Subject: Table-top demonstration rig with a soft jamming gripper

Hello,

Our rescue robotics group shows visitors how a soft bag gripper works: a limp bag of powder closes over an object, hardens under vacuum and picks it up. We need a small two-axis machine that carries one such gripper and repeats this all day indoors. A second gripper, about half the size, should hang beside it, worked from our cabinet. We want five rigs a year.

The main gripper should take mixed objects of 5 to 70 mm, up to 2 kg, including broken sheet metal and other sharp pieces. It needs 400 mm of sideways and 180 mm of vertical travel, at up to 250 mm/s. If someone presses stop, or the power or pump fails, the object must not drop.

Each rig stands loose on an ordinary table, because we may not drill or clamp at the venues. With its cables and hoses it must stay within 850 mm wide, 500 mm deep and 950 mm high. One person carries it in, so 15 kg at most.

Our cabinet holds the motor drivers, the controller and the stop button. It supplies 24 V DC at up to 100 W, air at -80 kPa and +10 kPa, and switches the small gripper's air itself. We also want to move the main gripper to our robot arms, which have the ISO 9409-1-50-4-M6 flange. Bags wear out, so our staff must be able to change one at the stand with hex keys.

The rigs will be built by a small prototype machine shop. It has no production tooling beyond simple moulds that it can mill itself, and one fitter assembles each rig.

Regards,
Demonstrations team

# The design

**What the rig has to carry**

The payload is 20 N, but that isn't the worst load. The bag is pushed down over objects, and sooner or later an axis will stall against something. So I size the frame, guides and hub for the drives' peak force at the bag's tip, and the motors for lifting 2 kg at full speed.

A two-joint arm would sweep the same area with less frame. But even with its shoulder over the middle, 2 kg at 200 mm is 2 x 9.81 x 0.2 = 3.9 N m, over 20 times the 0.18 N m of a running 42 mm stepper, so it needs a large reducer. Two straight axes need none. I choose a portal: two posts 520 mm apart, two beams, a level slider on the beams and an upright slider on its carriage. The deck belongs to the frame, so when the bag presses on it, the force closes inside the rig and can't lift it off the table.

The gripper hangs 128 mm in front of the posts' middle. The base rails reach 210 mm forward and 100 mm back, so the payload always stands inside the base.

**Two sliders from one design**

A toothed belt pulling the carriage directly is simple. On a 20-tooth, 2 mm pitch pulley of 6.4 mm pitch radius, 0.18 N m gives 0.18 / 0.0064 = 28 N. The ram, gripper and payload, estimated at 4.4 kg, weigh 43 N, so the belt fails on the lift. A ball screw with 5 mm lead gives 2π x 0.18 x 0.9 / 0.005 = 200 N, and 330 N at the motor's peak. At 250 mm/s it turns at 3000 rpm, where I estimate 110 N left. The lift then needs 4.4 x (9.8 + 2.5) = 54 N, plus about 21 N to spin up rotor and screw. I use the screw on both axes, so blocks, tables, pulleys and covers are shared.

Each motor lies folded back beside its slider, with a 1:1 belt to the screw. On the lift the ram moves and the slider's body stays, because moving the body would also raise 0.6 kg of motor and brake. The brake must hold the load when power goes: 43 x 0.005 / 2π = 0.034 N m. Its torque is still to be chosen, without a jolt that frees the object.

The guide is a 12 mm rail with two long blocks, 46 mm apart. If the traverse stalls with the bag's tip against something, the lift's guide sees 330 N x 0.49 m = 162 N m, against about 270 N m for the pair. Pressing the bag down rolls the traverse's guide with 330 x 0.108 = 36 N m, against 76. Two 626 bearings, lying ring to ring, locate each screw. They aren't preloaded, so a little end play remains, which a soft bag doesn't notice.

Visitors' crumbs must stay out of the screw, so a steel foil covers each body's slit and is lifted 7 mm inside the moving table. Rising over 40 mm, it bends to a radius of 40² / (6 x 7) = 38 mm at the sharpest. At 0.1 mm thick that costs 190,000 x 0.05 / 38 = 250 MPa on every pass. A 0.3 mm strip would see three times that.

A proximity sensor at each end faces a steel flag 7.5 mm away at the end of travel. With a nominal range of 6 mm it trips somewhere between 7.3 and 4.9 mm. The urethane buffer is met at 4.5 mm, after every sensor has tripped. Unbraked, the traverse brings 0.5 x 16.4 kg x 0.25² = 0.51 J, rotor and screw included, which a 100 N/mm buffer stops in 3.2 mm.

**A bag that survives sharp edges**

A 70 mm object needs bag on both sides, so I make the bag 100 mm across and 150 mm long below the hub. Filled solid it would hold about a litre of powder, all of which has to flow aside. Instead, a 10 mm layer of ground coffee lies between an outer liner and an inner membrane, with air in the middle. The bag folds easily, and +10 kPa in the middle restores its shape.

Against blades, a 3 mm silicone wall would be 27 times as stiff in bending as a 1 mm one, and could still be cut. I keep the liner at 1 mm for airtightness, and put a 0.5 mm cut-resistant knit over it.

The hub is a lid screwed to a ring, with the inner membrane's flange squeezed between them. The liner's bead and the knit's hem sit in a groove round the ring, under a slit collar. Two screws slacken the collar, so both layers can be changed with the hub closed. Powder goes in through the lid, by a hole that a screw plug closes. A porous plug keeps it out of the vacuum line.

The vacuum valve is normally open towards the supply and needs power to let air in, and a check valve stands before it. So loss of power, signal or pump leaves the powder jammed. The stop button cuts only the supply of the motors and the brakes.

**Five rigs a year**

The frame is sawn 20 x 20 aluminium profile, drilled and tapped. The slider bodies could be extruded, but five rigs use only 5 x (0.53 + 0.31) = 4.2 m a year, so they are milled from bar, with every hollow open to an end or a face for the cutters. Tables, ram and manifold are milled too, and the hubs are turned. Sheet parts and foils are laser-cut, and the collars are laser-cut and rolled. Covers, combs and the driver's case are printed in nylon powder, which needs no tool and allows deep wells and hooked shapes. Only the silicone bags need moulds, which are simple split ones. The knit is cut and sewn. Motors, screws, guides, bearings, valves and sensors are bought.

**Lines, assembly and service**

The lift's cables and the air hoses run in a loop of slit conduit from a comb on the upper beam to one on the carriage. The hoses and the valves' signal cable go on in a free loop to a comb on the ram. Screwed bars clamp them in each comb, so no plug or barb takes the pull. They end in one push-pull plug behind the frame.

The fitter builds the frame, then each slider on the bench, sliding rail, nut block and screw in from the end. The traverse goes on the beams, the lift on the traverse, then ram, main gripper, valves, small gripper and cables. Belt tension is set by slots in the motor plate.

**Check against the request**

- 2 kg: met by drives, guides and hub. In a stall, the hub's worst lid screw takes 330 x 0.163 / (3 x 0.045) = 400 N, and an M3 yields above 2 kN. The frame's joints are still to be worked out for that stall. The bag's grip, and the collar's hold on the bag, are to be tested. The weak spot is the wrist: a full sideways stall at the tip would put 330 x 0.212 = 70 N m on its two M4 screws, 28 mm apart. That is 2.5 kN or 285 MPa of shear each, about where stainless screws yield. So these two are of class 12.9 steel, which yields in shear at about 0.58 x 1080 = 626 MPa. How much of that force the soft bag passes on is to be tested.
- Travel 400 x 180 mm: not met in one corner. At the far right and fully down, the pressed bag spreads against the front brace. The bag's radius is 54 mm, but its middle comes within 47 mm of that brace and 53 mm of the left one, so both must be shortened or moved outward.
- 250 mm/s: to be tested. It rests on the motor's torque at 3000 rpm, and the traverse's 8 mm screw is long enough that whirl must be ruled out. Over its free 0.5 m, even a plain 8 mm bar on simple supports whirls at 3860 rpm; 80% of that is 3090, and the thread's core is thinner. So stiffer end bearings or a thicker screw must be worked out.
- Objects of 5 to 70 mm, and sharp edges: to be tested.
- No drop on stop or failure: not yet met, and still to be tested. The lift's brake and the valves provide for it, but the trapped vacuum leaks in time. A reservoir behind the check valve must make it last until staff can take the object away; its volume follows from a leak test. After a stop, an unbraked traverse would also coast onto its buffer, which jolts the object with up to 0.25² / 0.0032 = 20 m/s². So a light spring brake on its motor stops it at about 2.5 m/s², which also keeps the rig from shifting. That needs 16.4 x 2.5 = 41 N at the screw, or 41 x 0.005 / 2π = 0.033 N m. The brake is set to 0.03 N m, and friction adds the rest. It makes the motor 31 mm longer, so the collar's ears face forward; at the back they would hit it when the gripper is up at the far left.
- Arm flange: met, with four M6 on a 50 mm circle, a 31.5 mm spigot and a 6 mm pin. The screws enter from inside the hub, so changing over means taking the lid off the ring. They reach 10 mm into the arm, so one with shallower threads needs shorter screws.
- Second gripper: met, with a 50 mm bag on a stub arm.
- 24 V, 100 W: to be measured, as the parts' ratings leave little to spare. Two motors at 1.7 A, two brakes at 0.1 A and the rest at 0.4 A make 4.0 A x 24 V = 96 W.
- Size: met in width and height, not shown in depth. The solid parts are 775 mm high. With hoses the rig takes about 740 mm in width and 420 mm in depth, and its top loop rises to just over 800 mm. The cabinet's connector and cable aren't in the model; they must fit into the 80 mm left behind the plug, or the plug must turn sideways.
- 15 kg: not yet shown. The rig is estimated at 10.2 to 11.6 kg, which leaves 3.4 kg for the guard and the reservoir. Four walls and a top round 740 x 420 x 800 mm take 2.2 m², which is 2.6 kg in 1 mm polycarbonate but 5.2 kg in 2 mm. So the guard must be of thin sheet, tested for stiffness, and all is to be weighed together.
- Standing loose: the ramp is held to 2.5 m/s², so 7.2 kg of carriage and payload push with 18 N. On a 10 kg rig with its payload, friction at 0.25 holds 29 N. To be tested on a slippery table. Without the traverse's brake, a carriage that coasts onto its buffer after a stop pushes harder, and can shift the rig by up to 0.51 J / 29 N = 18 mm.
- Bag change with hex keys: met (2.5 mm for the collar, 5 mm for the filling plug). For the inner membrane, the gripper must also come down and its lid come off.
- Running all day: to be tested, above all the bag's wear.
- Visitors' hands: not yet safe. An axis that stalls at 330 N can crush a finger, so a clear guard, whose door stops the drives, must fit into the size and weight left.
- Five a year without production tooling: met. Under its 16 mm slit, a slider body is hollow up to 49 mm wide, but a 45 mm disc cutter on a 12 mm neck can enter at the end and run along with its neck in the slit.

The model that follows still lacks the guard and the reservoir. Each protects people, so we release no rig for building until both are in.

design.py (build123d, millimetres) builds the pieces and their assembly, and ends with product, the parts list, where each made piece names the folder of its shop programs. Its other words: bodies: what moves as one, the first standing still; joins: how the copies of a body hold; joints: a tree, each at 0 in the pose drawn; loose: taken away before the rest moves; couples: gears, screws, belts and cables; cables: drawn only; order: each copy with the way it comes from, and how far; show: about six seconds of the product at work; prop: only held or worked on; bends: pressed aside as the other moves; in_place: wound, tied or threaded where it sits; yearly: how many are made in a year; spec: the ratings, loads, sizes and flows of such a product; drives: what moves each axis; tools: tool points with their payload; unit: two parts of one bought reducer or screw. Part 1 of 3:

FILE: design.py
"""Omni-Gripper gantry: a two-axis robot with a cut-resistant membrane jamming gripper, and a small one on a stub arm."""

import math
from functools import cache
from types import SimpleNamespace

from build123d import *


# Metric screws: pitch, tap drill, clearance hole, counterbore, countersink
PITCH = {3: 0.5, 4: 0.7, 5: 0.8, 6: 1, 10: 1.5}
TAP_DRILL = {3: 2.5, 4: 3.3, 5: 4.2, 6: 5, 10: 8.5}
CLEAR = {3: 3.4, 4: 4.5, 5: 5.5, 6: 6.6, 10: 11}
COUNTERBORE = {3: 6, 4: 8, 5: 9.5, 6: 11}
COUNTERSINK = {3: 6.8, 4: 9.1}
UNDER_TAP = 3  # pitches of drilled hole under a blind thread
LEAD_IN = 0.5
PLAY = 0.2  # across a tongue
FIT = 0.04  # across a milled seat or spigot that lines two pieces up
PRESS = 0.02  # of a dowel in its reamed hole
PUSH_FIT = 0.08  # of a plastic plug in a hole

# Frame of 20 x 20 profile, slot 6
PROFILE, PROFILE_R, SLOT_W, SLOT_LIP, SLOT_INSIDE, SLOT_DEPTH = 20, 1, 6, 2, 12, 6
HALF = PROFILE / 2
POST_PITCH = 520
SPAN = POST_PITCH - PROFILE
RAIL_FRONT, RAIL_BACK = -210, 100  # the rear end, which keeps the gantry from tipping backward
CROSS_RAIL_YS = (-200, -80, 0)
CORE_TAP = 14
BRACE_L, BRACE_GRIP = 170, 5
BRACE_LEG = BRACE_L / math.sqrt(2)
BRACE_BOLT = BRACE_LEG - HALF * math.sqrt(2)
BRACKET_LEG, BRACKET_W, BRACKET_T, BRACKET_BOLT = 20, 17, 3, 12
STUB_L, STUB_Z = 61, 241
SHEET_T = 3
DECK_L, DECK_W, DECK_T, DECK_R, DECK_BOLT = 496, 140, 6, 3, 236
WASHER_D, WASHER_T = 12, 1  # under the deck's screws
DECK_Y = (CROSS_RAIL_YS[0] + CROSS_RAIL_YS[1]) / 2
DECK_HOLES = [(x, y - DECK_Y) for y in CROSS_RAIL_YS[:2] for x in (-DECK_BOLT, DECK_BOLT)]
SIDE_PLATE_H, SIDE_PLATE_R = 19, 2
SIDE_PLATE_L = HALF - RAIL_FRONT
THUMB_YS, SIDE_SCREW_YS = (-153, -37), (-128, -107)

# Sliders: x runs along the travel from the body's driven end, z from its back to the table
BODY_W, BODY_H, BODY_WALL = 55, 45, 3
FLUTE_Y, FLUTE_W, FLUTE_DEPTH = 21, 4, 1
BODY_FLOOR, RAIL_SEAT, SLIT_W, PORT_LAND = 7, 6, 16, 4
RELIEF_Y, RELIEF_W, RELIEF_DEPTH = 10.5, 8, 4
MAGNET_W, MAGNET_T = 3, 1.5
PORT_Y, PORT_ZS, PORT_TAP = 21, (17, 41), 15
PORTS = [(y, z) for y in (-PORT_Y, PORT_Y) for z in PORT_ZS]
BODY_ROOF, LAND_W, RECESS_W = BODY_H - BODY_WALL, 2 * (PORT_Y - PORT_LAND), BODY_W - 2 * BODY_WALL
RECESS_ZS = [(BODY_FLOOR, PORT_ZS[0] - PORT_LAND), (PORT_ZS[0] + PORT_LAND, PORT_ZS[1] - PORT_LAND)]
MOUNT_Y = 20
RAIL_W, RAIL_H, RAIL_MARGIN, RAIL_FIRST, RAIL_PITCH = 12, 8, 2.5, 15, 25  # MGN12 rail, tapped from below
RAIL_SINK = 0.3  # the rail screws' heads lie under the body's back, clear of what it is bolted to
GUIDE_L, GUIDE_W, GUIDE_H, GUIDE_BOLT, GUIDE_TAP = 45.4, 27, 13, 10, 3.5  # MGN12H block
GUIDE_XS = (-23, 23)  # the pair bears about 270 N m of pitch or yaw and 76 N m of roll; the drives' peak gives 162 and 36
GUIDE_TOP = RAIL_SEAT + GUIDE_H
GUIDE_HOLES = [(x, y) for x in (-GUIDE_BOLT, GUIDE_BOLT) for y in (-GUIDE_BOLT, GUIDE_BOLT)]
GUIDE_SCREWS = [(middle + x, y) for middle in GUIDE_XS for x, y in GUIDE_HOLES]
SCREW_Z, SCREW_D, LEAD, JOURNAL_D, SHAFT_D, SHAFT_FLAT = 30, 8, 5, 6, 5, 2
NUT_D, NUT_L, NUT_FLANGE_D, NUT_FLANGE_T, NUT_FLATS, NUT_PCD = 18, 20, 31, 4, 20, 25  # ball nut 0805
NUT_HOLES = [(NUT_PCD / 2 * math.cos(math.radians(a)), NUT_PCD / 2 * math.sin(math.radians(a))) for a in (30, 150, 210, 330)]
NUT_BLOCK_W, NUT_BLOCK_TOP, NUT_BLOCK_R, NUT_BLOCK_WAY = 32, 41, 1, 10
NUT_FACE, NUT_BLOCK_TAIL, NUT_BLOCK_GRIP, NUT_TAP = 56, 46, 17, 7.5
NUT_BLOCK_L, NUT_BLOCK_X = NUT_FACE + NUT_BLOCK_TAIL, (NUT_FACE - NUT_BLOCK_TAIL) / 2
KEY_DEPTH = 1
TABLE_L, TABLE_W, TABLE_Z, TABLE_T, TABLE_R = 84, 50, 45.5, 7.5, 2
TABLE_TOP = TABLE_Z + TABLE_T
KEEL_L, KEEL_W, KEEL_TOP, KEEL_BOLT, KEEL_DOWEL = 72, 15, 44.5, 21, 31  # the table's foot in the slit
CHANNEL_W, WINDOW_R = 25, 3.5  # the strip's way through the table
LINK_L, LINK_TOP, LINK_BOLT = 28, 49.5, 7.5  # the table's middle, which the strip passes over
KEEL_SCREWS, LINK_SCREWS = [[(side * x, 0, z) for side in (-1, 1)] for x, z in ((KEEL_BOLT, KEEL_TOP), (LINK_BOLT, LINK_TOP))]
TABLE_HOLES = [(x, y) for x in (-35, 35) for y in (-19, 19)]
DOWEL_D, DOWEL_L, SHORT_DOWEL_L, DOWEL_SLIP, TABLE_DOWELS = 4, 12, 8, 0.03, [(-20, -19), (20, -19)]
SADDLE_T, SADDLE_SINK = 9, 5.5
SADDLE_SEAT = TABLE_TOP + SADDLE_T - KEY_DEPTH
CROSS_PLATE_TOP, CROSS_PLATE_BOLTS = 80, (15, 70)
STRIP_W, STRIP_R, STRIP_BOLT_X, STRIP_BOLT_Y, STRIP_TAP = 24, 1, -16, 8, 5.5
STRIP_T = 0.1  # spring foil, since every pass of the table bends it both ways
HUMP_L, HUMP_H = 40, 7  # the strip rises over this length inside the table, and falls again
LIFTER_L, PEG_D, PEG_L = 6, 4, 3
EAR_X, EAR_Y, EAR_D, EAR_T, SHOE_R = 27.5, 13, 8, 3, 2  # the strip guides' ears lie in the table, under its plate
SHOE_GAP = 0.3  # running clearance between a guide's shoe and the strip
BLOCK_L, BLOCK_R = 20, 2
SPIGOT_L, SPIGOT_R, SHOULDER_D = 2, 3, 16
SPIGOT_W, SPIGOT_H, SPIGOT_Z = LAND_W - FIT, BODY_ROOF - BODY_FLOOR - FIT, (BODY_ROOF + BODY_FLOOR) / 2
BEARING_D, BEARING_W, BEARING_SEAT, BEARING_FLOAT, LOCK_THREAD = 19, 6, 13, 1, 4  # 626
BEARING_SHOULDER = BLOCK_L - BEARING_SEAT
BEARING_FACE = -BEARING_SHOULDER - 2 * BEARING_W  # the pair lies ring to ring: the lock nut clamps the inner rings, the retainer the outer ones
RETAINER_M, RETAINER_PITCH, RETAINER_L, RETAINER_NOSE_D, RETAINER_NOSE_L = 20, 1, 4.5, 18.4, 1  # it has 0.8 of travel for the rings' 0.24 of tolerance
SPANNER_SLOT_W, SPANNER_SLOT_DEPTH = 2.5, 1
BUFFER_D, BUFFER_BORE, BUFFER_L, BUFFER_SEAT = 18, 10, 12, 5
CAP_T = 2
MOTOR_Y, MOTOR_W, MOTOR_BOLT, MOTOR_PILOT_D, MOTOR_SHAFT_L = -52, 42, 15.5, 22, 20  # NEMA 17 face
MOTOR_FLANGE_L, MOTOR_STACK_L, MOTOR_REAR_L, ENCODER_L = 8, 21, 22, 15
BRAKE_L = 31
MOTOR_L = MOTOR_FLANGE_L + MOTOR_STACK_L + MOTOR_REAR_L
MOTOR_HOLES = [(y, z) for y in (-MOTOR_BOLT, MOTOR_BOLT) for z in (-MOTOR_BOLT, MOTOR_BOLT)]
OUTLET_L, OUTLET_H, OUTLET_W = 13, 12, 24
OUTLET_Y = -(MOTOR_W + OUTLET_H) / 2
MOTOR_PLUG_L, NOSE_L, NOSE_H, NOSE_W = 10, 7, 7, 18
MOTOR_PLATE_T, MOTOR_PLATE_H, MOTOR_PLATE_END = 4, 51.5, -76
BELT_TAKE_UP, BELT_SLACK = 1, 3  # the motor slides out to tension the belt, and in to let it over a pulley's flange
MOTOR_PLATE_W, MOTOR_PLATE_Y = BODY_W / 2 - MOTOR_PLATE_END, (BODY_W / 2 + MOTOR_PLATE_END) / 2
MOTOR_PLATE_X = -BLOCK_L - MOTOR_PLATE_T
PULLEY_TEETH, PULLEY_D, PULLEY_HUB_D, PULLEY_FLANGE_T, PULLEY_FACE, PULLEY_HUB_L = 20, 12.2, 16, 1, 7, 7  # 2GT
PULLEY_X, PULLEY_SET = MOTOR_PLATE_X - 0.5, PULLEY_FLANGE_T + PULLEY_FACE + PULLEY_HUB_L / 2
BELT_W, BELT_T = 6, 0.8
COVER_L, COVER_WALL, COVER_GRIP, COVER_BOSS_D = 18.5, 2, 8.5, 10
COVER_HOLES = [(0, 45), (MOTOR_Y, 6)]
SENSOR_D, SENSOR_L, SENSOR_Y, SENSOR_Z = 8, 22, -24, 58
END_SENSOR_L, SENSOR_GAP = 45, 7.5  # to the flag at the range's end: each sensor trips between there and its buffer
FLAG_W, FLAG_T, FLAG_CORNER, FLAG_R, FLAG_GAP = 18, 1.5, 3, 0.75, 0.5  # the standard target of IEC 60947-5-2 for a range of 6
FLAG_ARM_W, FLAG_ARM_END, FLAG_BOLT_YS, FLAG_BOLT_H, FLAG_TAP = 7, 3, (-10, -2), 4, 5.5
LUG_X, LUG_L, LUG_W, LUG_TOP, HOLDER_T = -5, 8, 12, 67, 5.2

TRAVERSE_X, TRAVERSE_Z, GRIPPER_X = 5, 420, 88
LIFT_TOP = 732
TRAVERSE = SimpleNamespace(length=530, table=GRIPPER_X - TRAVERSE_X, range=(-25, 375), mounts=(55, 255, 455))
LIFT = SimpleNamespace(length=310, table=108, range=(-130, 50), comb=20)  # the stroke, which presses the bag 24 onto the deck
LIFT.mounts = (LIFT.comb, *(LIFT_TOP - TRAVERSE_Z - y for y in CROSS_PLATE_BOLTS))
SENSOR_REACH = TABLE_L / 2 + FLAG_T + SENSOR_GAP
SENSOR_FACE = TRAVERSE.table + TRAVERSE.range[0] - SENSOR_REACH  # the lift's table stops as far from its body's ends
END_SENSOR_FACE = TRAVERSE.length - TRAVERSE.table - TRAVERSE.range[1] - SENSOR_REACH
BEAM_ZS = (TRAVERSE_Z - MOUNT_Y, TRAVERSE_Z + MOUNT_Y)
POST_TOP = BEAM_ZS[1] + HALF

# Ram and wrist: heights are above the floor
RAM_W, RAM_D, RAM_R, RAM_GROOVE_W, RAM_GROOVE_DEPTH = 32, 28, 1, 14, 4
RAM_GRIP, RAM_SIDE, RAM_WEB, RAM_BOLT, RAM_PAD, RAM_POCKET_R = 18, 5, 7, 28, 7, 6.5
RAM_BOTTOM = 351
RAM_TOP = LIFT_TOP - LIFT.table + TABLE_L / 2
RAM_FRONT = -HALF - 2 * SADDLE_SEAT - RAM_D
RAM_MOUNT_ZS = [LIFT_TOP - LIFT.table + z for z in (-RAM_BOLT, RAM_BOLT)]
RAM_POCKET_ZS = [(RAM_BOTTOM + RAM_SIDE, RAM_MOUNT_ZS[0] - RAM_PAD), (RAM_MOUNT_ZS[0] + RAM_PAD, RAM_MOUNT_ZS[1] - RAM_PAD)]
PLATE_W, PLATE_T, PLATE_R, PLATE_BOTTOM, PLATE_TOP = 45, 6, 1, 315, 414
PLATE_BOLT_ZS, WRIST_BOLT_X, WRIST_BOLT_Z = (359, 406), 14, 344
TONGUE_W, TONGUE_H = RAM_GROOVE_W - PLAY, 2
GRIPPER_Z, WRIST_REACH = 314, 32
FOOT_T, UPRIGHT_T = 10, 8
FLANGE_D, FLANGE_T, FLANGE_PCD, FLANGE_PILOT_D, FLANGE_PIN_D = 63, 6, 50, 31.5, 6  # ISO 9409-1-50-4-M6, with the threads and the bore on the wrist
FLANGE_SINK_D, FLANGE_SINK, FLANGE_GRIP = 80, 5, 10
FLANGE_HOLES = [(FLANGE_PCD / 2 * math.cos(math.radians(a)), FLANGE_PCD / 2 * math.sin(math.radians(a))) for a in range(45, 360, 90)]
FLANGE_PIN, FLANGE_PIN_L, FLANGE_PIN_DEPTH = (0, FLANGE_PCD / 2), 12, 7
WING = [(0, 394), (27, 394), (26, 384), (20, 379), (20, 365), (17, 360), (10, 352), (0, 352)]
WING_T, WING_DEPTH, WING_BOLT_ZS, WING_GRIP = 12, 14, (370, 387), 7
WING_LEAD, LEAD_D = [(11, 396), (22, 379)], 2

# Valves and their driver, on the ram
MANIFOLD_Z, MANIFOLD_H, MANIFOLD_T, MANIFOLD_RIGHT, MANIFOLD_BOLT, MANIFOLD_GRIP = 502, 44, 14, 68, 12, 6
VALVE_XS, VALVE_PORT, VALVE_PORT_D, VALVE_BOLTS, VALVE_TAP = (40, 58), 5, 2, [(-5, -5), (5, 5)], 6.5
MANIFOLD_WAY = MANIFOLD_H / 2 - VALVE_PORT + 1.5
VALVE_W, VALVE_L, VALVE_H, VALVE_COIL_L, VALVE_COIL_H, VALVE_LEAD_Y = 15, 20, 15, 24, 22, 28
CHECK_VALVE_L = 14
DRIVER_Z, DRIVER_BOLT = 572, 14
BOARD_W, BOARD_L, BOARD_T, BOARD_R, BOARD_Z, BOARD_HOLE_D = 48, 62, 1.6, 2, 10, 3.2
BOARD_HOLES = [(x, y) for x in (-19.5, 19.5) for y in (-26.5, 26.5)]
CASE_WALL, CASE_GAP, CASE_FLOOR, CASE_H, CASE_R, CASE_BOSS_D, CASE_PILOT_D = 2, 0.5, 3, 23, 4, 8, 2.3
CASE_W, CASE_L = BOARD_W + 2 * (CASE_WALL + CASE_GAP), BOARD_L + 2 * (CASE_WALL + CASE_GAP)
XH_PITCH, XH_H, XH_L, XH_PIN_SETBACK = 2.5, 6.1, 7, 9.2  # JST XH, side entry
OUTPUT_XS, SIGNAL_POLES = (-9.5, 0, 9.5), 5

# Cable combs
COMB_T, COMB_H, COMB_ROW, COMB_X = 7, 12, 20, 255
# Each line's place in the row, its diameter, and its place in the conduit
LINES = {"signal": (50, 5, -3, -3.5), "vacuum": (59, 6, -4.5, 2.5), "air": (69, 6, 1, 5), "lift motor": (79, 8, 3.5, -2), "lift sensor": (88, 3, 6, 3.5), "lift end": (95, 3, -0.5, -7)}
EYE_SQUEEZE, EYE_FLARE, JAW_T, JAW_SPINE, JAW_GRIP, JAW_EDGE, JAW_ENDS = 0.4, 1, 14, 3, 3, 5, (37, 107)
CONDUIT_D, CONDUIT_X, CONDUIT_Z = 21, sum(JAW_ENDS) / 2, 40  # slit corrugated conduit, 420 long; the traverse's ends need 290
CRADLE_W = CONDUIT_D + 4 * JAW_EDGE
JAW_SCREWS = [(CONDUIT_X + side * (width / 2 - JAW_EDGE), z + COMB_H / 2) for width, z in ((JAW_ENDS[1] - JAW_ENDS[0], 0), (CRADLE_W, CONDUIT_Z)) for side in (-1, 1)]
RAM_COMB_Z, RAM_COMB_ROW, RAM_COMB_BOLT, RAM_BAR_T, RAM_BAR_SCREWS = 630, 14, 12, 6, (-8, 31, 67)
RAM_EYES = {"signal": 0, "vacuum": VALVE_XS[0], "air": VALVE_XS[1]}
TIE_XS, TIE_D, TIE_W, TIE_STAND, TIE_OFFSET = (35, 215), 21, 4.8, 5, 9
CLIP_W, CLIP_EYE, CLIP_XS, CLIP_LIFT_XS = 10, 3, (440, 340), (262, 112)

# Grippers: z is 0 on top of the lid. From outside in: knitted skin, airtight liner, powder, inner membrane
SKIN_T, LINER_T, INNER_T, BELLY_R = 0.5, 1, 1, 200
BAG_WALL = SKIN_T + LINER_T
GORES, SEAM_H, DOT_H, DOT_R, DOT_ROW, DOT_ANGLE, DOT_TOP, DOT_ROWS = 4, 0.4, 0.45, 3, 8.5, 18, -48, 15
SQUEEZE, COLLAR_GAP, COLLAR_EAR, CLINCH_D = 0.2, 2, 13, 4.2
GASKET_T, GASKET_GAP, PILOT_L, NECK_FREE, SHOULDER_R = 2, 1.6, 1.5, 2, 3  # the flange fills 82 % of its seat
RING_H, RING_HEAD, RING_TAP, FILL_TAP, FILL_PLUG_L, LID_DOWEL_D, LID_DOWEL_ANGLE = 12, 1.5, 8, 9, 6, 3, 90
BEAD_L, BEAD_ROOM, BEAD_GROOVE, FILTER_L, BARB_THREAD = 3, 4.5, 1, 4, 3
LARGE = SimpleNamespace(
    bag_d=100, length=182.5, belly=2.5, collar_t=2, collar_h=31, seam_w=7, seam_top=-33, seam_turn=8, dart=59, dart_w=2, dart_zs=(-124, -154),
    slit=270, clamp_zs=(-8, -24), inner_d=80, neck_d=60, flange_d=66.8, seat_d=70, lid_t=20, bolt_r=45, bolts=range(0, 360, 60), bolt_l=25,
    fill=200, fill_r=42, fill_m=10, filter_d=6, seal_bore=4, seal_cord=1.5, seal_seat=1.15,
    air=15, air_r=24, vacuum=35, port_m=5, port_tap=4.5, port_face_d=8, way_d=3, tube_d=6,
)
SMALL = SimpleNamespace(
    bag_d=50, length=97, belly=0, collar_t=2.5, collar_h=23, seam_w=3.5, seam_top=-62, seam_turn=45, dart=45, dart_w=3.5, dart_zs=(-62, -94),
    slit=115, clamp_zs=(-14,), inner_d=34, neck_d=24, flange_d=28.4, seat_d=30.4, lid_t=13, bolt_r=19.6, bolts=range(45, 360, 90), bolt_l=20,
    fill=270, fill_r=19.6, fill_m=6, filter_d=4.5, seal_bore=3, seal_cord=1, seal_seat=0.75,
    air=152, air_r=9, vacuum=180, port_m=3, port_tap=3.8, port_face_d=6, way_d=2, tube_d=4,
)
for g in (LARGE, SMALL):
    g.hub_d = g.bag_d + 2 * (BAG_WALL - SQUEEZE)
    g.collar_d, g.notch_w = g.hub_d + 2 * g.collar_t, g.port_face_d + 1
    g.port_z, g.ring_z = -g.lid_t / 2, -g.lid_t
    g.port_r, g.pilot_z, g.bag_top = g.hub_d / 2 - 0.5, g.ring_z - PILOT_L, g.ring_z - RING_HEAD - PLAY - SKIN_T
    g.seal_d, g.hem_r = g.seal_bore + 2 * g.seal_cord + PLAY, g.bag_d / 2 - BEAD_GROOVE + PLAY
    g.tip_z = g.bag_d / 2 + BAG_WALL - g.length
LIGHT_T, LIGHT_H, LIGHT_SEGMENTS = 5, 10.5, 14
LIGHT_GAP = 24  # degrees, at the collar's ears
SLEEVE_L, SLEEVE_T = 20, 0.5
SMALL_X, SMALL_Y, SMALL_Z = -44, -24, 205
HANGER_W, HANGER_TOP, HANGER_FOOT, HANGER_R, HANGER_BOLT, HANGER_FOOT_BOLT = 48, 250, 16, 3, 15, 8
SMALL_TAP = 6

PLUG_D, PLUG_L = 35, 103  # size 5B push-pull plug

# The jug on the deck, which the gripper picks up
SAMPLE_X, GRIP_STROKE, SAMPLE_LIFT = 198, 50, 70
GRIPPER_Y = RAM_FRONT + WRIST_REACH

UP, DOWN = (Align.CENTER, Align.CENTER, Align.MIN), (Align.CENTER, Align.CENTER, Align.MAX)
STANDING = (Align.CENTER, Align.MIN)
X, Y, Z = Vector(1, 0, 0), Vector(0, 1, 0), Vector(0, 0, 1)


def at(origin, out=Z, along=None):
    """A place whose z points out of a face."""
    return Plane(origin=origin, x_dir=along, z_dir=out).location


def polar(r, angle, z=0):
    return Vector(r * math.cos(math.radians(angle)), r * math.sin(math.radians(angle)), z)


def radial(r, angle, z):
    return at(polar(r, angle, z), polar(1, angle))


def hole(d, depth):
    Cylinder(d / 2, depth, align=DOWN, mode=Mode.SUBTRACT)


def lead_in(d, size=LEAD_IN):
    Cone(d / 2, d / 2 + size, size, align=DOWN, mode=Mode.SUBTRACT)


def blind_thread(m, depth):
    hole(m, depth)
    hole(TAP_DRILL[m], depth + UNDER_TAP * PITCH[m])


def counterbored(m, sink, depth):
    hole(COUNTERBORE[m], sink)
    hole(CLEAR[m], depth)


def countersunk(m, depth, sink=0):
    lead_in(CLEAR[m], (COUNTERSINK[m] - CLEAR[m]) / 2 + sink)
    hole(CLEAR[m], depth)


# ---------------------------------------------------------------- frame


def profile_outline():
    """Corners of the 20 x 20 profile: x, y and radius."""
    lip, floor = HALF - SLOT_LIP, HALF - SLOT_DEPTH
    flank = [(HALF, HALF, PROFILE_R), (SLOT_W / 2, HALF, 0), (SLOT_W / 2, lip, 0), (SLOT_INSIDE / 2, lip, 0), (SLOT_INSIDE / 2, floor + (SLOT_INSIDE - SLOT_W) / 2, 0), (SLOT_W / 2, floor, 0)]
    side = flank + [(-x, y, r) for x, y, r in flank[:0:-1]]
    return [(x * c - y * s, x * s + y * c, r) for c, s in ((1, 0), (0, 1), (-1, 0), (0, -1)) for x, y, r in side]


def section(outline):
    with BuildSketch() as sketch:
        Polygon(*[(x, y) for x, y, _ in outline], align=None)
        for x, y, r in outline:
            if r:
                fillet(sketch.vertices().sort_by_distance((x, y, 0))[0], r)
    return sketch.sketch


@cache
def profile(length):
    with BuildPart() as bar:
        extrude(section(profile_outline()), length, dir=Z)
        with Locations((0, 0, length)):
            hole(TAP_DRILL[5], length)
    return bar.part


def make_post():
    with BuildPart() as post:
        add(profile(POST_TOP - PROFILE))
        with Locations(*[at((-HALF, 0, z - PROFILE), -X) for z in BEAM_ZS], at((HALF, 0, STUB_Z - PROFILE), X)):
            counterbored(5, SLOT_DEPTH, PROFILE)
    return post.part


def make_side_rail():
    with BuildPart() as rail:
        add(profile(RAIL_BACK - RAIL_FRONT))
        with Locations(*[at((-HALF, 0, y - RAIL_FRONT), -X) for y in CROSS_RAIL_YS]):
            counterbored(5, SLOT_DEPTH, PROFILE)
    return rail.part


def make_cross_rail():
    with BuildPart() as rail:
        add(profile(SPAN))
        with Locations(at((0, 0, 0), -Z), at((0, 0, SPAN))):
            hole(5, CORE_TAP)
    return rail.part


def make_beam():
    with BuildPart() as beam:
        add(make_cross_rail())
        with Locations(*[at((HALF, 0, TRAVERSE_X + x - HALF), X) for x in TRAVERSE.mounts]):
            counterbored(4, SLOT_DEPTH, PROFILE)
    return beam.part


def make_stub_arm():
    with BuildPart() as arm:
        add(profile(STUB_L))
        with Locations(at((0, 0, 0), -Z)):
            hole(5, CORE_TAP)
    return arm.part


def make_brace():
    """The long side is at +x; each screw stands square on its mitre."""
    mitres = [Plane(origin=(0, 0, HALF), z_dir=X + Z), Plane(origin=(0, 0, BRACE_L - HALF), z_dir=X - Z)]
    with BuildPart() as brace:
        add(profile(BRACE_L))
        for mitre in mitres:
            split(bisect_by=mitre)
        with Locations(*[mitre.offset(PROFILE + BRACE_GRIP) for mitre in mitres]):
            counterbored(4, PROFILE, 2 * PROFILE)
    return brace.part


def make_deck():
    with BuildPart() as deck:
        with BuildSketch():
            RectangleRounded(DECK_L, DECK_W, DECK_R)
            with Locations(*DECK_HOLES):
                Circle(CLEAR[5] / 2, mode=Mode.SUBTRACT)
        extrude(amount=DECK_T)
    return deck.part


def make_side_plate():
    with BuildPart() as plate:
        with BuildSketch():
            with Locations((RAIL_FRONT + SIDE_PLATE_L / 2, 0)):
                RectangleRounded(SIDE_PLATE_L, SIDE_PLATE_H, SIDE_PLATE_R)
            with Locations(*[(y, 0) for y in THUMB_YS + SIDE_SCREW_YS]):
                Circle(CLEAR[4] / 2, mode=Mode.SUBTRACT)
        extrude(amount=SHEET_T)
    return plate.part


# ---------------------------------------------------------------- sliders


def body_ways():
    """The hollows that run along a body: middle, width, floor and roof."""
    return [(0, SLIT_W, BODY_ROOF, BODY_H), (0, SLIT_W + 2 * MAGNET_W, BODY_H - MAGNET_T, BODY_H), (0, LAND_W, BODY_FLOOR, BODY_ROOF),
            *[(0, RECESS_W, *zs) for zs in RECESS_ZS], (0, RAIL_W + FIT, RAIL_SEAT, BODY_FLOOR),
            *[(y, FLUTE_W, BODY_H - FLUTE_DEPTH, BODY_H) for y in (-FLUTE_Y, FLUTE_Y)], *[(y, RELIEF_W, 0, RELIEF_DEPTH) for y in (-RELIEF_Y, RELIEF_Y)]]


def rail_holes(slider):
    return range(RAIL_FIRST, slider.length - RAIL_FIRST + 1, RAIL_PITCH)


def rail_screws(slider):
    holes = rail_holes(slider)
    return sorted({*holes[::2], holes[-1]})


def slider_body(slider):
    """The rail's groove, the lands for the blocks' spigots and the end faces are milled in one set-up, so the screw lies true to the rail."""
    with BuildPart() as body:
        with BuildSketch(Plane.YZ):
            Rectangle(BODY_W, BODY_H, align=STANDING)
            for y, width, floor, roof in body_ways():
                with Locations((y, floor)):
                    Rectangle(width, roof - floor, align=STANDING, mode=Mode.SUBTRACT)
        extrude(amount=slider.length)
        with Locations(*[at((x, y, z), out) for x, out in ((0, -X), (slider.length, X)) for y, z in PORTS]):
            blind_thread(4, PORT_TAP)
        with Locations(*[at((x, y, 0), -Z) for x in slider.mounts for y in (-MOUNT_Y, MOUNT_Y)]):
            hole(4, BODY_FLOOR)
        with Locations(*[at((x, 0, 0), -Z) for x in rail_screws(slider)]):
            countersunk(4, RAIL_SEAT, RAIL_SINK)
    return body.part


def make_traverse_body():
    return slider_body(TRAVERSE)


def make_lift_body():
    return slider_body(LIFT)


def make_bearing_block():
    with BuildPart() as block:
        with BuildSketch(Plane.YZ):
            RectangleRounded(BODY_W, BODY_H, BLOCK_R, align=STANDING)
        extrude(amount=-BLOCK_L)
        with BuildSketch(Plane.YZ):
            with Locations((0, SPIGOT_Z)):
                RectangleRounded(SPIGOT_W, SPIGOT_H, SPIGOT_R)
        extrude(amount=SPIGOT_L)
        chamfer(block.faces().sort_by(Axis.X)[-1].edges(), LEAD_IN)
        with Locations(at((-BLOCK_L, 0, SCREW_Z), -X)):
            hole(BEARING_D, BEARING_SEAT)
            hole(SHOULDER_D, BLOCK_L + SPIGOT_L)
            lead_in(BEARING_D)
        with Locations(at((SPIGOT_L, 0, SCREW_Z), X)):
            hole(BUFFER_D - PLAY, BUFFER_SEAT)
            lead_in(BUFFER_D - PLAY)
        with Locations(*[at((-BLOCK_L, y, z), -X) for y, z in PORTS]):
            hole(CLEAR[4], BLOCK_L)
        with Locations(*[(STRIP_BOLT_X, y, BODY_H) for y in (-STRIP_BOLT_Y, STRIP_BOLT_Y)]):
            blind_thread(3, STRIP_TAP)
    return block.part


def make_bearing_retainer():
    """It screws through the motor plate until its nose, z = 0, clamps the outer rings."""
    nose, major, bore = RETAINER_NOSE_D / 2, RETAINER_M / 2, SHOULDER_D / 2
    with BuildPart() as retainer:
        with BuildSketch(Plane.XZ):
            Polygon((bore, 0), (bore, -RETAINER_L), (major, -RETAINER_L), (major, nose - major - RETAINER_NOSE_L), (nose, -RETAINER_NOSE_L), (nose, 0), align=None)
        revolve(axis=Axis.Z)
        with Locations((0, 0, -RETAINER_L)):
            Box(RETAINER_M, SPANNER_SLOT_W, SPANNER_SLOT_DEPTH, align=UP, mode=Mode.SUBTRACT)
    return retainer.part


def make_nut_block():
    bottom = GUIDE_TOP - KEY_DEPTH
    with BuildPart() as block:
        with BuildSketch(Plane.XY.offset(bottom)):
            with Locations((NUT_BLOCK_X, 0)):
                RectangleRounded(NUT_BLOCK_L, NUT_BLOCK_W, NUT_BLOCK_R)
        extrude(amount=NUT_BLOCK_TOP - bottom)
        with Locations((NUT_BLOCK_X, 0, bottom)):
            Box(NUT_BLOCK_L, GUIDE_W + FIT, KEY_DEPTH, align=UP, mode=Mode.SUBTRACT)
        with Locations(at((NUT_FACE, 0, SCREW_Z), X)):
            hole(NUT_D, NUT_L + LEAD_IN)
            hole(NUT_BLOCK_WAY, NUT_BLOCK_L)
            lead_in(NUT_D)
        with Locations(*[at((NUT_FACE, y, SCREW_Z + z), X) for y, z in NUT_HOLES]):
            blind_thread(3, NUT_TAP)
        with Locations(*[(x, y, NUT_BLOCK_TOP) for x, y in GUIDE_SCREWS]):
            counterbored(3, NUT_BLOCK_TOP - GUIDE_TOP - NUT_BLOCK_GRIP, NUT_BLOCK_TOP - bottom)
        with Locations(*[(x, y, NUT_BLOCK_TOP) for x, y, _ in KEEL_SCREWS + LINK_SCREWS]):
            hole(4, NUT_BLOCK_TOP - SCREW_Z)
        with Locations((-KEEL_DOWEL, 0, NUT_BLOCK_TOP), (KEEL_DOWEL, 0, NUT_BLOCK_TOP)):
            hole(DOWEL_D - PRESS, NUT_BLOCK_TOP - SCREW_Z)
    return block.part


def make_table():
    """Its keel stands on the nut block. The strip comes up through one window, passes over the link and goes down through the other."""
    with BuildPart() as table:
        with BuildSketch(Plane.XY.offset(TABLE_Z)):
            RectangleRounded(TABLE_L, TABLE_W, TABLE_R)
        extrude(amount=TABLE_T)
        with BuildSketch(Plane.XY.offset(TABLE_Z)):
            RectangleRounded(KEEL_L, KEEL_W, TABLE_R)
        extrude(amount=NUT_BLOCK_TOP - TABLE_Z)
        with BuildSketch(Plane.XY.offset(KEEL_TOP)):
            with GridLocations(LINK_L + TABLE_L / 2, 0, 2, 1):
                RectangleRounded(TABLE_L / 2, CHANNEL_W, WINDOW_R)
        extrude(amount=TABLE_TOP - KEEL_TOP, mode=Mode.SUBTRACT)
        with Locations((0, 0, TABLE_TOP)):
            Box(TABLE_L, CHANNEL_W, TABLE_TOP - LINK_TOP, align=DOWN, mode=Mode.SUBTRACT)
            with GridLocations(2 * EAR_X, 2 * EAR_Y, 2, 2):
                hole(EAR_D, EAR_T)
            with Locations(*TABLE_HOLES):
                hole(4, TABLE_T)
            with Locations(*TABLE_DOWELS):
                hole(DOWEL_D - PRESS, TABLE_T)
        with Locations(*KEEL_SCREWS, *LINK_SCREWS):
            countersunk(4, LINK_TOP - NUT_BLOCK_TOP)
        with Locations((-KEEL_DOWEL, 0, KEEL_TOP), (KEEL_DOWEL, 0, KEEL_TOP)):
            hole(DOWEL_D + DOWEL_SLIP, KEEL_TOP - NUT_BLOCK_TOP)
        with Locations((0, 0, LINK_TOP)):
            hole(PEG_D, PEG_L + LEAD_IN)
    return table.part


def make_strip_lifter():
    """It stands on the table's link, z = 0, and carries the strip's crest."""
    with BuildPart() as lifter:
        with BuildSketch(Plane.XZ):
            with BuildLine():
                crest = ThreePointArc((-LIFTER_L / 2, 0), (0, BODY_H + HUMP_H - LINK_TOP), (LIFTER_L / 2, 0))
                Line(crest @ 1, crest @ 0)
            make_face()
        extrude(amount=CHANNEL_W / 2 - PLAY, both=True)
        Cylinder((PEG_D - PLAY) / 2, PEG_L, align=DOWN)
    return lifter.part


def make_strip_guide():
    """Its shoe lays the strip back on the magnets at the table's end."""
    root, under, sole = EAR_X - EAR_D / 2, TABLE_TOP - EAR_T, BODY_H + STRIP_T + SHOE_GAP
    with BuildPart() as guide:
        with BuildSketch(Plane.XZ):
            Polygon((root, TABLE_TOP), (root, under), (HUMP_L + SHOE_R, under), (HUMP_L + SHOE_R, TABLE_TOP), align=None)
            with Locations((HUMP_L, sole)):
                SlotOverall(TABLE_TOP - sole, 2 * SHOE_R, rotation=90, align=(Align.MIN, Align.CENTER))
        extrude(amount=CHANNEL_W / 2 - PLAY, both=True)
        with Locations((EAR_X, -EAR_Y, under), (EAR_X, EAR_Y, under)):
            Cylinder(EAR_D / 2 - PLAY, EAR_T, align=UP)
    return guide.part


def flag_holes():
    """Each screw's place on an end face of a plate that sits on a table, and the way out of that face."""
    return [(Vector(-side * TABLE_L / 2, side * y, FLAG_BOLT_H), -side * X) for side in (1, -1) for y in FLAG_BOLT_YS]


def table_fixings():
    """The screw and dowel holes of a plate that sits on a table, and the threads for its sensor flags."""
    with Locations(*[(x, y, SADDLE_T) for x, y in TABLE_HOLES]):
        counterbored(4, SADDLE_SINK, SADDLE_T)
    with Locations(*[(x, y, SADDLE_T) for x, y in TABLE_DOWELS]):
        hole(DOWEL_D + DOWEL_SLIP, SADDLE_T)
    with Locations(*[at(place, out) for place, out in flag_holes()]):
        blind_thread(3, FLAG_TAP)


def make_saddle():
    with BuildPart() as saddle:
        with BuildSketch():
            RectangleRounded(TABLE_L, TABLE_W, TABLE_R)
        extrude(amount=SADDLE_T)
        table_fixings()
        with Locations((0, 0, SADDLE_T)):
            Box(TABLE_L, RAM_W + FIT, KEY_DEPTH, align=DOWN, mode=Mode.SUBTRACT)
            with Locations((-RAM_BOLT, 0), (RAM_BOLT, 0)):
                hole(5, SADDLE_T)
    return saddle.part


def make_cross_plate():
    height = CROSS_PLATE_TOP + TABLE_W / 2
    with BuildPart() as plate:
        with BuildSketch():
            with Locations((0, CROSS_PLATE_TOP - height / 2)):
                RectangleRounded(TABLE_L, height, TABLE_R)
        extrude(amount=SADDLE_T)
        table_fixings()
        with Locations((0, CROSS_PLATE_TOP - height / 2, SADDLE_T)):
            Box(BODY_W + 2 * PLAY, height, KEY_DEPTH, align=DOWN, mode=Mode.SUBTRACT)
        with Locations(*[at((x, y, 0), -Z) for x in (-MOUNT_Y, MOUNT_Y) for y in CROSS_PLATE_BOLTS]):
            countersunk(4, SADDLE_T)
    return plate.part


def strip_holes(slider):
    return [(x, y) for x in (STRIP_BOLT_X, slider.length - STRIP_BOLT_X) for y in (-STRIP_BOLT_Y, STRIP_BOLT_Y)]


def cover_strip(slider):
    """A flat spring strip that lies on the body, z = 0. The hump travels with the table, but is drawn where the table stands"""
    with BuildPart() as strip:
        with BuildSketch(Plane.XZ):
            with BuildLine():
                last = Line((-BLOCK_L, STRIP_T / 2), (slider.table - HUMP_L, STRIP_T / 2))
                for x, z in ((-HUMP_L / 2, HUMP_H / 2), (HUMP_L / 2, HUMP_H / 2), (HUMP_L, 0)):
                    last = TangentArc(last @ 1, (slider.table + x, z + STRIP_T / 2), tangent=last % 1)
                Line(last @ 1, (slider.length + BLOCK_L, STRIP_T / 2))
            trace(line_width=STRIP_T)
        extrude(amount=STRIP_W / 2, both=True)
        ends = strip.edges().filter_by(Axis.Z).group_by(Axis.X)
        fillet(ends[0] + ends[-1], STRIP_R)
        with Locations(*[(x, y, STRIP_T) for x, y in strip_holes(slider)]):
            hole(CLEAR[3], STRIP_T)
    return strip.part


def make_traverse_strip():
    return cover_strip(TRAVERSE)


def make_lift_strip():
    return cover_strip(LIFT)


def make_sensor_holder():
    """It clamps the strip's end on a bearing block, and carries that end's sensor."""
    base = BODY_H + STRIP_T
    with BuildPart() as holder:
        with BuildSketch():
            with Locations((-BLOCK_L / 2, 0)):
                RectangleRounded(BLOCK_L, BODY_W, BLOCK_R)
            with Locations((STRIP_BOLT_X, -STRIP_BOLT_Y), (STRIP_BOLT_X, STRIP_BOLT_Y)):
                Circle(CLEAR[3] / 2, mode=Mode.SUBTRACT)
        extrude(amount=HOLDER_T)
        with Locations((LUG_X, SENSOR_Y, 0)):
            Box(LUG_L, LUG_W, LUG_TOP - base, align=UP)
        chamfer(holder.edges().filter_by(Axis.X).group_by(Axis.Z)[-1], BLOCK_R / 2)
        with Locations(at((LUG_X + LUG_L / 2, SENSOR_Y, SENSOR_Z - base), X)):
            hole(SENSOR_D + PLAY, LUG_L)
        with Locations((LUG_X, SENSOR_Y, LUG_TOP - base)):
            hole(4, LUG_TOP - SENSOR_Z)
    return holder.part


def make_sensor_flag():
    """Its x and y are the slider's y and z. The square faces a sensor; it is notched for the ram, and its outer corners clear the motor."""
    bolt_z = TABLE_TOP + FLAG_BOLT_H
    with BuildPart() as flag:
        with BuildSketch() as blank:
            with Locations((SENSOR_Y, SENSOR_Z)):
                Rectangle(FLAG_W, FLAG_W)
            chamfer(blank.vertices().group_by(Axis.X)[0], FLAG_CORNER)
            with Locations((FLAG_ARM_END, bolt_z)):
                Rectangle(FLAG_ARM_END - SENSOR_Y, FLAG_ARM_W, align=(Align.MAX, Align.CENTER))
            with Locations((0, SADDLE_SEAT - FLAG_GAP)):
                Rectangle(RAM_W + 2 * FLAG_GAP, FLAG_W, align=STANDING, mode=Mode.SUBTRACT)
            fillet(blank.vertices(), FLAG_R)
            with Locations(*[(y, bolt_z) for y in FLAG_BOLT_YS]):
                Circle(CLEAR[3] / 2, mode=Mode.SUBTRACT)
        extrude(amount=FLAG_T)
    return flag.part


def make_motor_plate():
    """Its x and y are the slider's y and z. The motor's holes are slots, to tension the belt."""
    with BuildPart() as plate:
        with BuildSketch():
            with Locations((MOTOR_PLATE_Y, MOTOR_PLATE_H / 2)):
                RectangleRounded(MOTOR_PLATE_W, MOTOR_PLATE_H, BLOCK_R)
            with Locations((0, SCREW_Z)):
                Circle(RETAINER_M / 2, mode=Mode.SUBTRACT)
            with Locations(*PORTS):
                Circle(CLEAR[4] / 2, mode=Mode.SUBTRACT)
            with Locations(*COVER_HOLES):
                Circle(3 / 2, mode=Mode.SUBTRACT)
            with Locations((MOTOR_Y + (BELT_SLACK - BELT_TAKE_UP) / 2, SCREW_Z)):
                SlotCenterToCenter(BELT_SLACK + BELT_TAKE_UP, MOTOR_PILOT_D + PLAY, mode=Mode.SUBTRACT)
                with Locations(*MOTOR_HOLES):
                    SlotCenterToCenter(BELT_SLACK + BELT_TAKE_UP, CLEAR[3], mode=Mode.SUBTRACT)
        extrude(amount=MOTOR_PLATE_T)
    return plate.part


def make_end_cap():
    with BuildPart() as cap:
        with BuildSketch():
            RectangleRounded(BODY_W, BODY_H, BLOCK_R, align=STANDING)
            with Locations(*PORTS):
                Circle(CLEAR[4] / 2, mode=Mode.SUBTRACT)
        extrude(amount=CAP_T)
    return cap.part


def make_belt_cover():
    """It lies under the motor plate, in that plate's coordinates."""
    with BuildPart() as cover:
        with BuildSketch():
            with Locations((MOTOR_PLATE_Y, MOTOR_PLATE_H / 2)):
                RectangleRounded(MOTOR_PLATE_W, MOTOR_PLATE_H, BLOCK_R)
        extrude(amount=-COVER_L)
        chamfer(cover.faces().sort_by(Axis.Z)[0].edges(), COVER_WALL / 2)
        with Locations((MOTOR_PLATE_Y, MOTOR_PLATE_H / 2)):
            Box(MOTOR_PLATE_W - 2 * COVER_WALL, MOTOR_PLATE_H - 2 * COVER_WALL, COVER_L - COVER_WALL, align=DOWN, mode=Mode.SUBTRACT)
        with Locations(*COVER_HOLES):
            Cylinder(COVER_BOSS_D / 2, COVER_L - COVER_WALL, align=DOWN)
        with Locations(*[at((x, y, -COVER_L), -Z) for x, y in COVER_HOLES]):
            hole(COUNTERBORE[3] + LEAD_IN, COVER_L - COVER_GRIP)
            hole(CLEAR[3], COVER_L)
    return cover.part


# ---------------------------------------------------------------- ram, wrist and valves


def ram_tapped_zs():
    return [*PLATE_BOLT_ZS, MANIFOLD_Z - MANIFOLD_BOLT, MANIFOLD_Z + MANIFOLD_BOLT, DRIVER_Z - DRIVER_BOLT, DRIVER_Z + DRIVER_BOLT, RAM_COMB_Z + RAM_COMB_BOLT]


def make_ram():
    """Its front lies on y = 0. It is pocketed from the back, below and between the pads for its two screws."""
    length = RAM_TOP - RAM_BOTTOM
    with BuildPart() as ram:
        with BuildSketch(Plane.XZ):
            RectangleRounded(RAM_W, length, RAM_R, align=STANDING)
        extrude(amount=-RAM_D)
        Box(RAM_GROOVE_W, RAM_GROOVE_DEPTH, length, align=(Align.CENTER, Align.MIN, Align.MIN), mode=Mode.SUBTRACT)
        with BuildSketch(Plane.XZ.offset(-RAM_D)):
            for low, high in RAM_POCKET_ZS:
                with Locations((0, low - RAM_BOTTOM)):
                    RectangleRounded(RAM_W - 2 * RAM_SIDE, high - low, RAM_POCKET_R, align=STANDING)
        extrude(amount=RAM_D - RAM_GROOVE_DEPTH - RAM_WEB, mode=Mode.SUBTRACT)
        with Locations(*[at((0, RAM_GROOVE_DEPTH, z - RAM_BOTTOM), -Y) for z in ram_tapped_zs()]):
            hole(5, RAM_WEB)
        with Locations(*[at((0, RAM_GROOVE_DEPTH, z - RAM_BOTTOM), -Y) for z in RAM_MOUNT_ZS]):
            counterbored(5, RAM_D - RAM_GROOVE_DEPTH - RAM_GRIP, RAM_D)
        with Locations(*[at((RAM_W / 2, WING_DEPTH, z - RAM_BOTTOM), X) for z in WING_BOLT_ZS]):
            hole(3, RAM_SIDE)
    return ram.part


def make_gripper_plate():
    """Its back lies on z = 0, its lower edge on y = 0."""
    height, tongue = PLATE_TOP - PLATE_BOTTOM, PLATE_TOP - RAM_BOTTOM - LEAD_IN
    with BuildPart() as plate:
        with BuildSketch():
            with Locations((0, height / 2)):
                RectangleRounded(PLATE_W, height, PLATE_R)
        extrude(amount=PLATE_T)
        with BuildSketch():
            with Locations((0, height - tongue / 2)):
                RectangleRounded(TONGUE_W, tongue, PLATE_R)
        extrude(amount=-TONGUE_H)
        with Locations(*[(0, z - PLATE_BOTTOM, PLATE_T) for z in PLATE_BOLT_ZS]):
            hole(CLEAR[5], PLATE_T + TONGUE_H)
        with Locations(*[(x, WRIST_BOLT_Z - PLATE_BOTTOM, PLATE_T) for x in (-WRIST_BOLT_X, WRIST_BOLT_X)]):
            hole(CLEAR[4], PLATE_T)
    return plate.part

def make_wrist_bracket():
    """Its tool flange is z = 0; the top of its upright butts against the ram."""
    floor = GRIPPER_Z - FLANGE_SINK
    with BuildPart() as bracket:
        Cylinder(FLANGE_D / 2, FLANGE_T, align=UP)
        with BuildSketch(Plane.XY.offset(FLANGE_T)):
            RectangleRounded(PLATE_W, 2 * WRIST_REACH, PLATE_R)
        extrude(amount=FOOT_T - FLANGE_T)
        with BuildSketch(Plane.XY.offset(FOOT_T)):
            with Locations((0, -WRIST_REACH)):
                RectangleRounded(PLATE_W, UPRIGHT_T, PLATE_R, align=STANDING)
        extrude(amount=RAM_BOTTOM - floor - FOOT_T)
        with Locations(at((0, 0, 0), -Z)):
            hole(FLANGE_PILOT_D, FOOT_T)
            lead_in(FLANGE_PILOT_D)
        with Locations(*[(x, y, FOOT_T) for x, y in FLANGE_HOLES]):
            hole(6, FOOT_T)
        with Locations((*FLANGE_PIN, FOOT_T)):
            hole(FLANGE_PIN_D + DOWEL_SLIP, FOOT_T)
        with Locations(*[at((x, -WRIST_REACH, WRIST_BOLT_Z - floor), -Y) for x in (-WRIST_BOLT_X, WRIST_BOLT_X)]):
            hole(4, UPRIGHT_T)
    return bracket.part


def make_lead_bracket():
    """A wing on the ram's side, whose groove holds the light ring's lead."""
    with BuildPart() as wing:
        with BuildSketch(Plane.XZ):
            Polygon(*[(x, z - RAM_BOTTOM) for x, z in WING[::-1]], align=None)
        extrude(amount=WING_T / 2, both=True)
        with BuildSketch(Plane.XZ.offset(WING_T / 2)):
            (x0, z0), (x1, z1) = WING_LEAD
            SlotCenterPoint(((x0 + x1) / 2, (z0 + z1) / 2 - RAM_BOTTOM), (x1, z1 - RAM_BOTTOM), LEAD_D + PLAY)
        extrude(amount=-LEAD_D - PLAY, mode=Mode.SUBTRACT)
        with Locations(*[at((RAM_W, 0, z - RAM_BOTTOM), X) for z in WING_BOLT_ZS]):
            hole(COUNTERBORE[3] + LEAD_IN, RAM_W - WING_GRIP)
            hole(CLEAR[3], RAM_W)
    return wing.part


def make_manifold():
    """Supply comes in at +y, passes a valve on the face, and leaves at -y."""
    width = MANIFOLD_RIGHT + RAM_W / 2
    with BuildPart() as manifold:
        with BuildSketch():
            with Locations((MANIFOLD_RIGHT - width / 2, 0)):
                RectangleRounded(width, MANIFOLD_H, TABLE_R)
        extrude(amount=MANIFOLD_T)
        with BuildSketch():
            RectangleRounded(TONGUE_W, MANIFOLD_H, PLATE_R)
        extrude(amount=-TONGUE_H)
        with Locations((0, -MANIFOLD_BOLT, MANIFOLD_T), (0, MANIFOLD_BOLT, MANIFOLD_T)):
            counterbored(5, MANIFOLD_T - MANIFOLD_GRIP, MANIFOLD_T + TONGUE_H)
        with Locations(*[(x, 0, MANIFOLD_T) for x in VALVE_XS]):
            with Locations((0, -VALVE_PORT), (0, VALVE_PORT)):
                hole(VALVE_PORT_D, MANIFOLD_T / 2)
            with Locations(*VALVE_BOLTS):
                blind_thread(3, VALVE_TAP)
        with Locations(*[at((x, side * MANIFOLD_H / 2, MANIFOLD_T / 2), side * Y) for x in VALVE_XS for side in (-1, 1)]):
            hole(5, LARGE.port_tap)
            hole(TAP_DRILL[5], MANIFOLD_WAY)
    return manifold.part


def socket_places():
    """Each socket's first-to-last pin middle on the board, the way its mouth faces, and its poles."""
    y = BOARD_L / 2 - XH_PIN_SETBACK
    return [((0, y), 1, SIGNAL_POLES), *[((x, -y), -1, 2) for x in OUTPUT_XS]]


def socket_width(poles):
    return (poles + 1) * XH_PITCH


def case_windows():
    """Each end wall's side, and the width of its opening for the plugs."""
    return [(1, socket_width(SIGNAL_POLES)), (-1, OUTPUT_XS[-1] - OUTPUT_XS[0] + socket_width(2))]


def make_driver_board():
    with BuildPart() as board:
        with BuildSketch():
            RectangleRounded(BOARD_W, BOARD_L, BOARD_R)
            with Locations(*BOARD_HOLES):
                Circle(BOARD_HOLE_D / 2, mode=Mode.SUBTRACT)
            for place, _, poles in socket_places():
                with Locations(place), GridLocations(XH_PITCH, 0, poles, 1):
                    Circle(1 / 2, mode=Mode.SUBTRACT)
        extrude(amount=BOARD_T)
    return board.part


def make_driver_tray():
    with BuildPart() as tray:
        with BuildSketch():
            RectangleRounded(CASE_W, CASE_L, CASE_R)
        extrude(amount=CASE_FLOOR)
        Box(TONGUE_W - PLAY, CASE_L, RAM_GROOVE_DEPTH, align=DOWN)
        for side, width in case_windows():
            with Locations((0, side * (CASE_L - CASE_WALL) / 2)):
                Box(width - 2 * CASE_GAP, CASE_WALL, BOARD_Z + BOARD_T, align=UP)
        with Locations(*BOARD_HOLES):
            Cylinder(CASE_BOSS_D / 2, BOARD_Z, align=UP)
        with Locations(*[(x, y, BOARD_Z) for x, y in BOARD_HOLES]):
            hole(CASE_PILOT_D, BOARD_Z - CASE_WALL)
        with Locations((0, -DRIVER_BOLT, CASE_FLOOR), (0, DRIVER_BOLT, CASE_FLOOR)):
            hole(CLEAR[5], CASE_FLOOR + RAM_GROOVE_DEPTH)
    return tray.part


def make_driver_hood():
    """Its four wells press the board onto the tray; its end walls are slotted, so it lifts off with the plugs in place."""
    board_top, skirt = BOARD_Z + BOARD_T, CASE_FLOOR + CASE_GAP
    with BuildPart() as hood:
        with BuildSketch(Plane.XY.offset(skirt)):
            RectangleRounded(CASE_W, CASE_L, CASE_R)
        extrude(amount=CASE_H - skirt)
        chamfer(hood.faces().sort_by(Axis.Z)[-1].edges(), CASE_WALL / 2)
        with BuildSketch():
            RectangleRounded(CASE_W - 2 * CASE_WALL, CASE_L - 2 * CASE_WALL, CASE_R - CASE_WALL)
        extrude(amount=CASE_H - CASE_WALL, mode=Mode.SUBTRACT)
        with Locations(*[(x, y, CASE_H) for x, y in BOARD_HOLES]):
            Cylinder(CASE_BOSS_D / 2 + PLAY, CASE_H - board_top, align=DOWN)
            hole(COUNTERBORE[3] + PLAY, CASE_H - board_top - CASE_WALL)
            hole(CLEAR[3], CASE_H)
        for side, width in case_windows():
            with Locations((0, side * CASE_L / 2)):
                Box(width, 2 * (CASE_WALL + PLAY), board_top + XH_H, align=UP, mode=Mode.SUBTRACT)
    return hood.part


def eye(d):
    """A way through a comb, from z = 0 down, that grips its line and is flared at both mouths."""
    hole(d - EYE_SQUEEZE, COMB_H)
    for mouth in (Pos(), at((0, 0, -COMB_H), -Z)):
        with Locations(mouth):
            lead_in(d - EYE_SQUEEZE, EYE_FLARE)


def bar_screw_hole(thickness):
    hole(COUNTERBORE[3] + PLAY, thickness - JAW_GRIP)
    hole(CLEAR[3], thickness)


def comb_jaw(side):
    """Half of a comb's clamp: a row of eyes for the lines, and a cradle for the conduit that they run on in."""
    right = [((JAW_ENDS[1] - JAW_ENDS[0]) / 2, z) for z in (0, COMB_H)] + [(CRADLE_W / 2, CONDUIT_Z + z) for z in (0, COMB_H)]
    with BuildPart() as jaw:
        with BuildSketch(Plane.XZ.offset(-COMB_ROW)):
            with Locations((CONDUIT_X, 0)):
                Polygon(*right, *[(-x, z) for x, z in right[::-1]], align=None)
        extrude(amount=JAW_T, dir=side * Y)
        with Locations((CONDUIT_X, COMB_ROW, COMB_H)):
            Box(JAW_ENDS[1], 2 * (JAW_T - JAW_SPINE), CONDUIT_Z - COMB_H, align=UP, mode=Mode.SUBTRACT)
    return jaw.part


def comb_eyes():
    for x, d, z in [(x, d, 0) for x, d, *_ in LINES.values()] + [(CONDUIT_X, CONDUIT_D, CONDUIT_Z)]:
        with Locations((x, COMB_ROW, z + COMB_H)):
            eye(d)


def make_cable_comb():
    first, last = JAW_ENDS
    with BuildPart() as comb:
        with BuildSketch():
            Polygon((-MOUNT_Y - COMB_H / 2, -HALF), (first + HALF, -HALF), (last, HALF), (-MOUNT_Y - COMB_H / 2, HALF), align=None)
            with Locations((-MOUNT_Y, 0), (MOUNT_Y, 0)):
                Circle(CLEAR[4] / 2, mode=Mode.SUBTRACT)
        extrude(amount=COMB_T)
        add(comb_jaw(-1))
        comb_eyes()
        with Locations(*[at((x, COMB_ROW, z), Y) for x, z in JAW_SCREWS]):
            hole(CASE_PILOT_D, JAW_T - 2 * JAW_SPINE)
    return comb.part


def make_comb_bar():
    with BuildPart() as bar:
        add(comb_jaw(1))
        comb_eyes()
        with Locations(*[at((x, COMB_ROW + JAW_T, z), Y) for x, z in JAW_SCREWS]):
            bar_screw_hole(JAW_T)
    return bar.part


def ram_jaw(bottom, top):
    """Half of the clamp that holds the signal cable and both hoses on the ram, whose front is z = 0."""
    first, last = RAM_BAR_SCREWS[0] - JAW_EDGE, RAM_BAR_SCREWS[-1] + JAW_EDGE
    with BuildPart() as jaw:
        with BuildSketch(Plane.XY.offset(bottom)):
            with Locations(((first + last) / 2, 0)):
                RectangleRounded(last - first, COMB_H, BLOCK_R)
        extrude(amount=top - bottom)
        for line, x in RAM_EYES.items():
            with Locations(at((x, COMB_H / 2, RAM_COMB_ROW), Y)):
                eye(LINES[line][1])
    return jaw.part


def make_ram_comb():
    with BuildPart() as comb:
        add(ram_jaw(0, RAM_COMB_ROW))
        with Locations((0, RAM_COMB_BOLT / 2, -RAM_GROOVE_DEPTH)):
            Box(TONGUE_W - PLAY, RAM_COMB_BOLT + COMB_H, RAM_GROOVE_DEPTH + CASE_FLOOR, align=UP)
        with Locations((0, RAM_COMB_BOLT, CASE_FLOOR)):
            hole(CLEAR[5], CASE_FLOOR + RAM_GROOVE_DEPTH)
        with Locations(*[(x, 0, RAM_COMB_ROW) for x in RAM_BAR_SCREWS]):
            hole(CASE_PILOT_D, JAW_T - 2 * JAW_SPINE)
    return comb.part


def make_ram_comb_bar():
    with BuildPart() as bar:
        add(ram_jaw(RAM_COMB_ROW, RAM_COMB_ROW + RAM_BAR_T))
        with Locations(*[(x, 0, RAM_COMB_ROW + RAM_BAR_T) for x in RAM_BAR_SCREWS]):
            bar_screw_hole(RAM_BAR_T)
    return bar.part


# ---------------------------------------------------------------- grippers


def bag_line(g, offset, top, belly=True):
    """A meridian, offset from the powder's outside: down the waist, over the belly and round the tip."""
    r = g.bag_d / 2 + offset
    with BuildLine() as line:
        if g.belly and belly:
            swell = math.acos(1 - g.belly / (2 * BELLY_R))
            tuck = math.acos(1 - g.belly / (BELLY_R - g.bag_d / 2))
            centre = Vector(g.bag_d / 2 + g.belly - BELLY_R, g.tip_z + (BELLY_R - g.bag_d / 2) * math.sin(tuck))
            last = Line((r, top), (r, centre.Y + 2 * BELLY_R * math.sin(swell)))
            for angle in (swell, -tuck):
                last = TangentArc(last @ 1, centre + polar(BELLY_R + offset, math.degrees(angle)), tangent=last % 1)
        else:
            last = Line((r, top), (r, g.tip_z))
        TangentArc(last @ 1, (0, g.tip_z - r), tangent=last % 1)
    return line.wire()


def bag_section(g, offset, top, belly=True):
    r = g.bag_d / 2 + offset
    with BuildSketch(Plane.XZ) as sketch:
        with BuildLine():
            add(bag_line(g, offset, top, belly))
            Polyline((0, g.tip_z - r), (0, top), (r, top))
        make_face()
    return sketch.sketch


def bag(g, offset, top, arc=360):
    with BuildPart() as solid:
        revolve(bag_section(g, offset, top), Axis.Z, arc)
    return solid.part


def dot_places(g):
    """Staggered rows of grip dots between a gore's seams."""
    line, places = bag_line(g, BAG_WALL + DOT_H - DOT_R, DOT_TOP), []
    for row in range(DOT_ROWS):
        spot = line @ (row * DOT_ROW / line.length)
        places += [radial(spot.X, a, spot.Y) * Rot(0, 90, 0) for a in range(DOT_ANGLE // (1 + row % 2), 360 // GORES, DOT_ANGLE)]
    return places
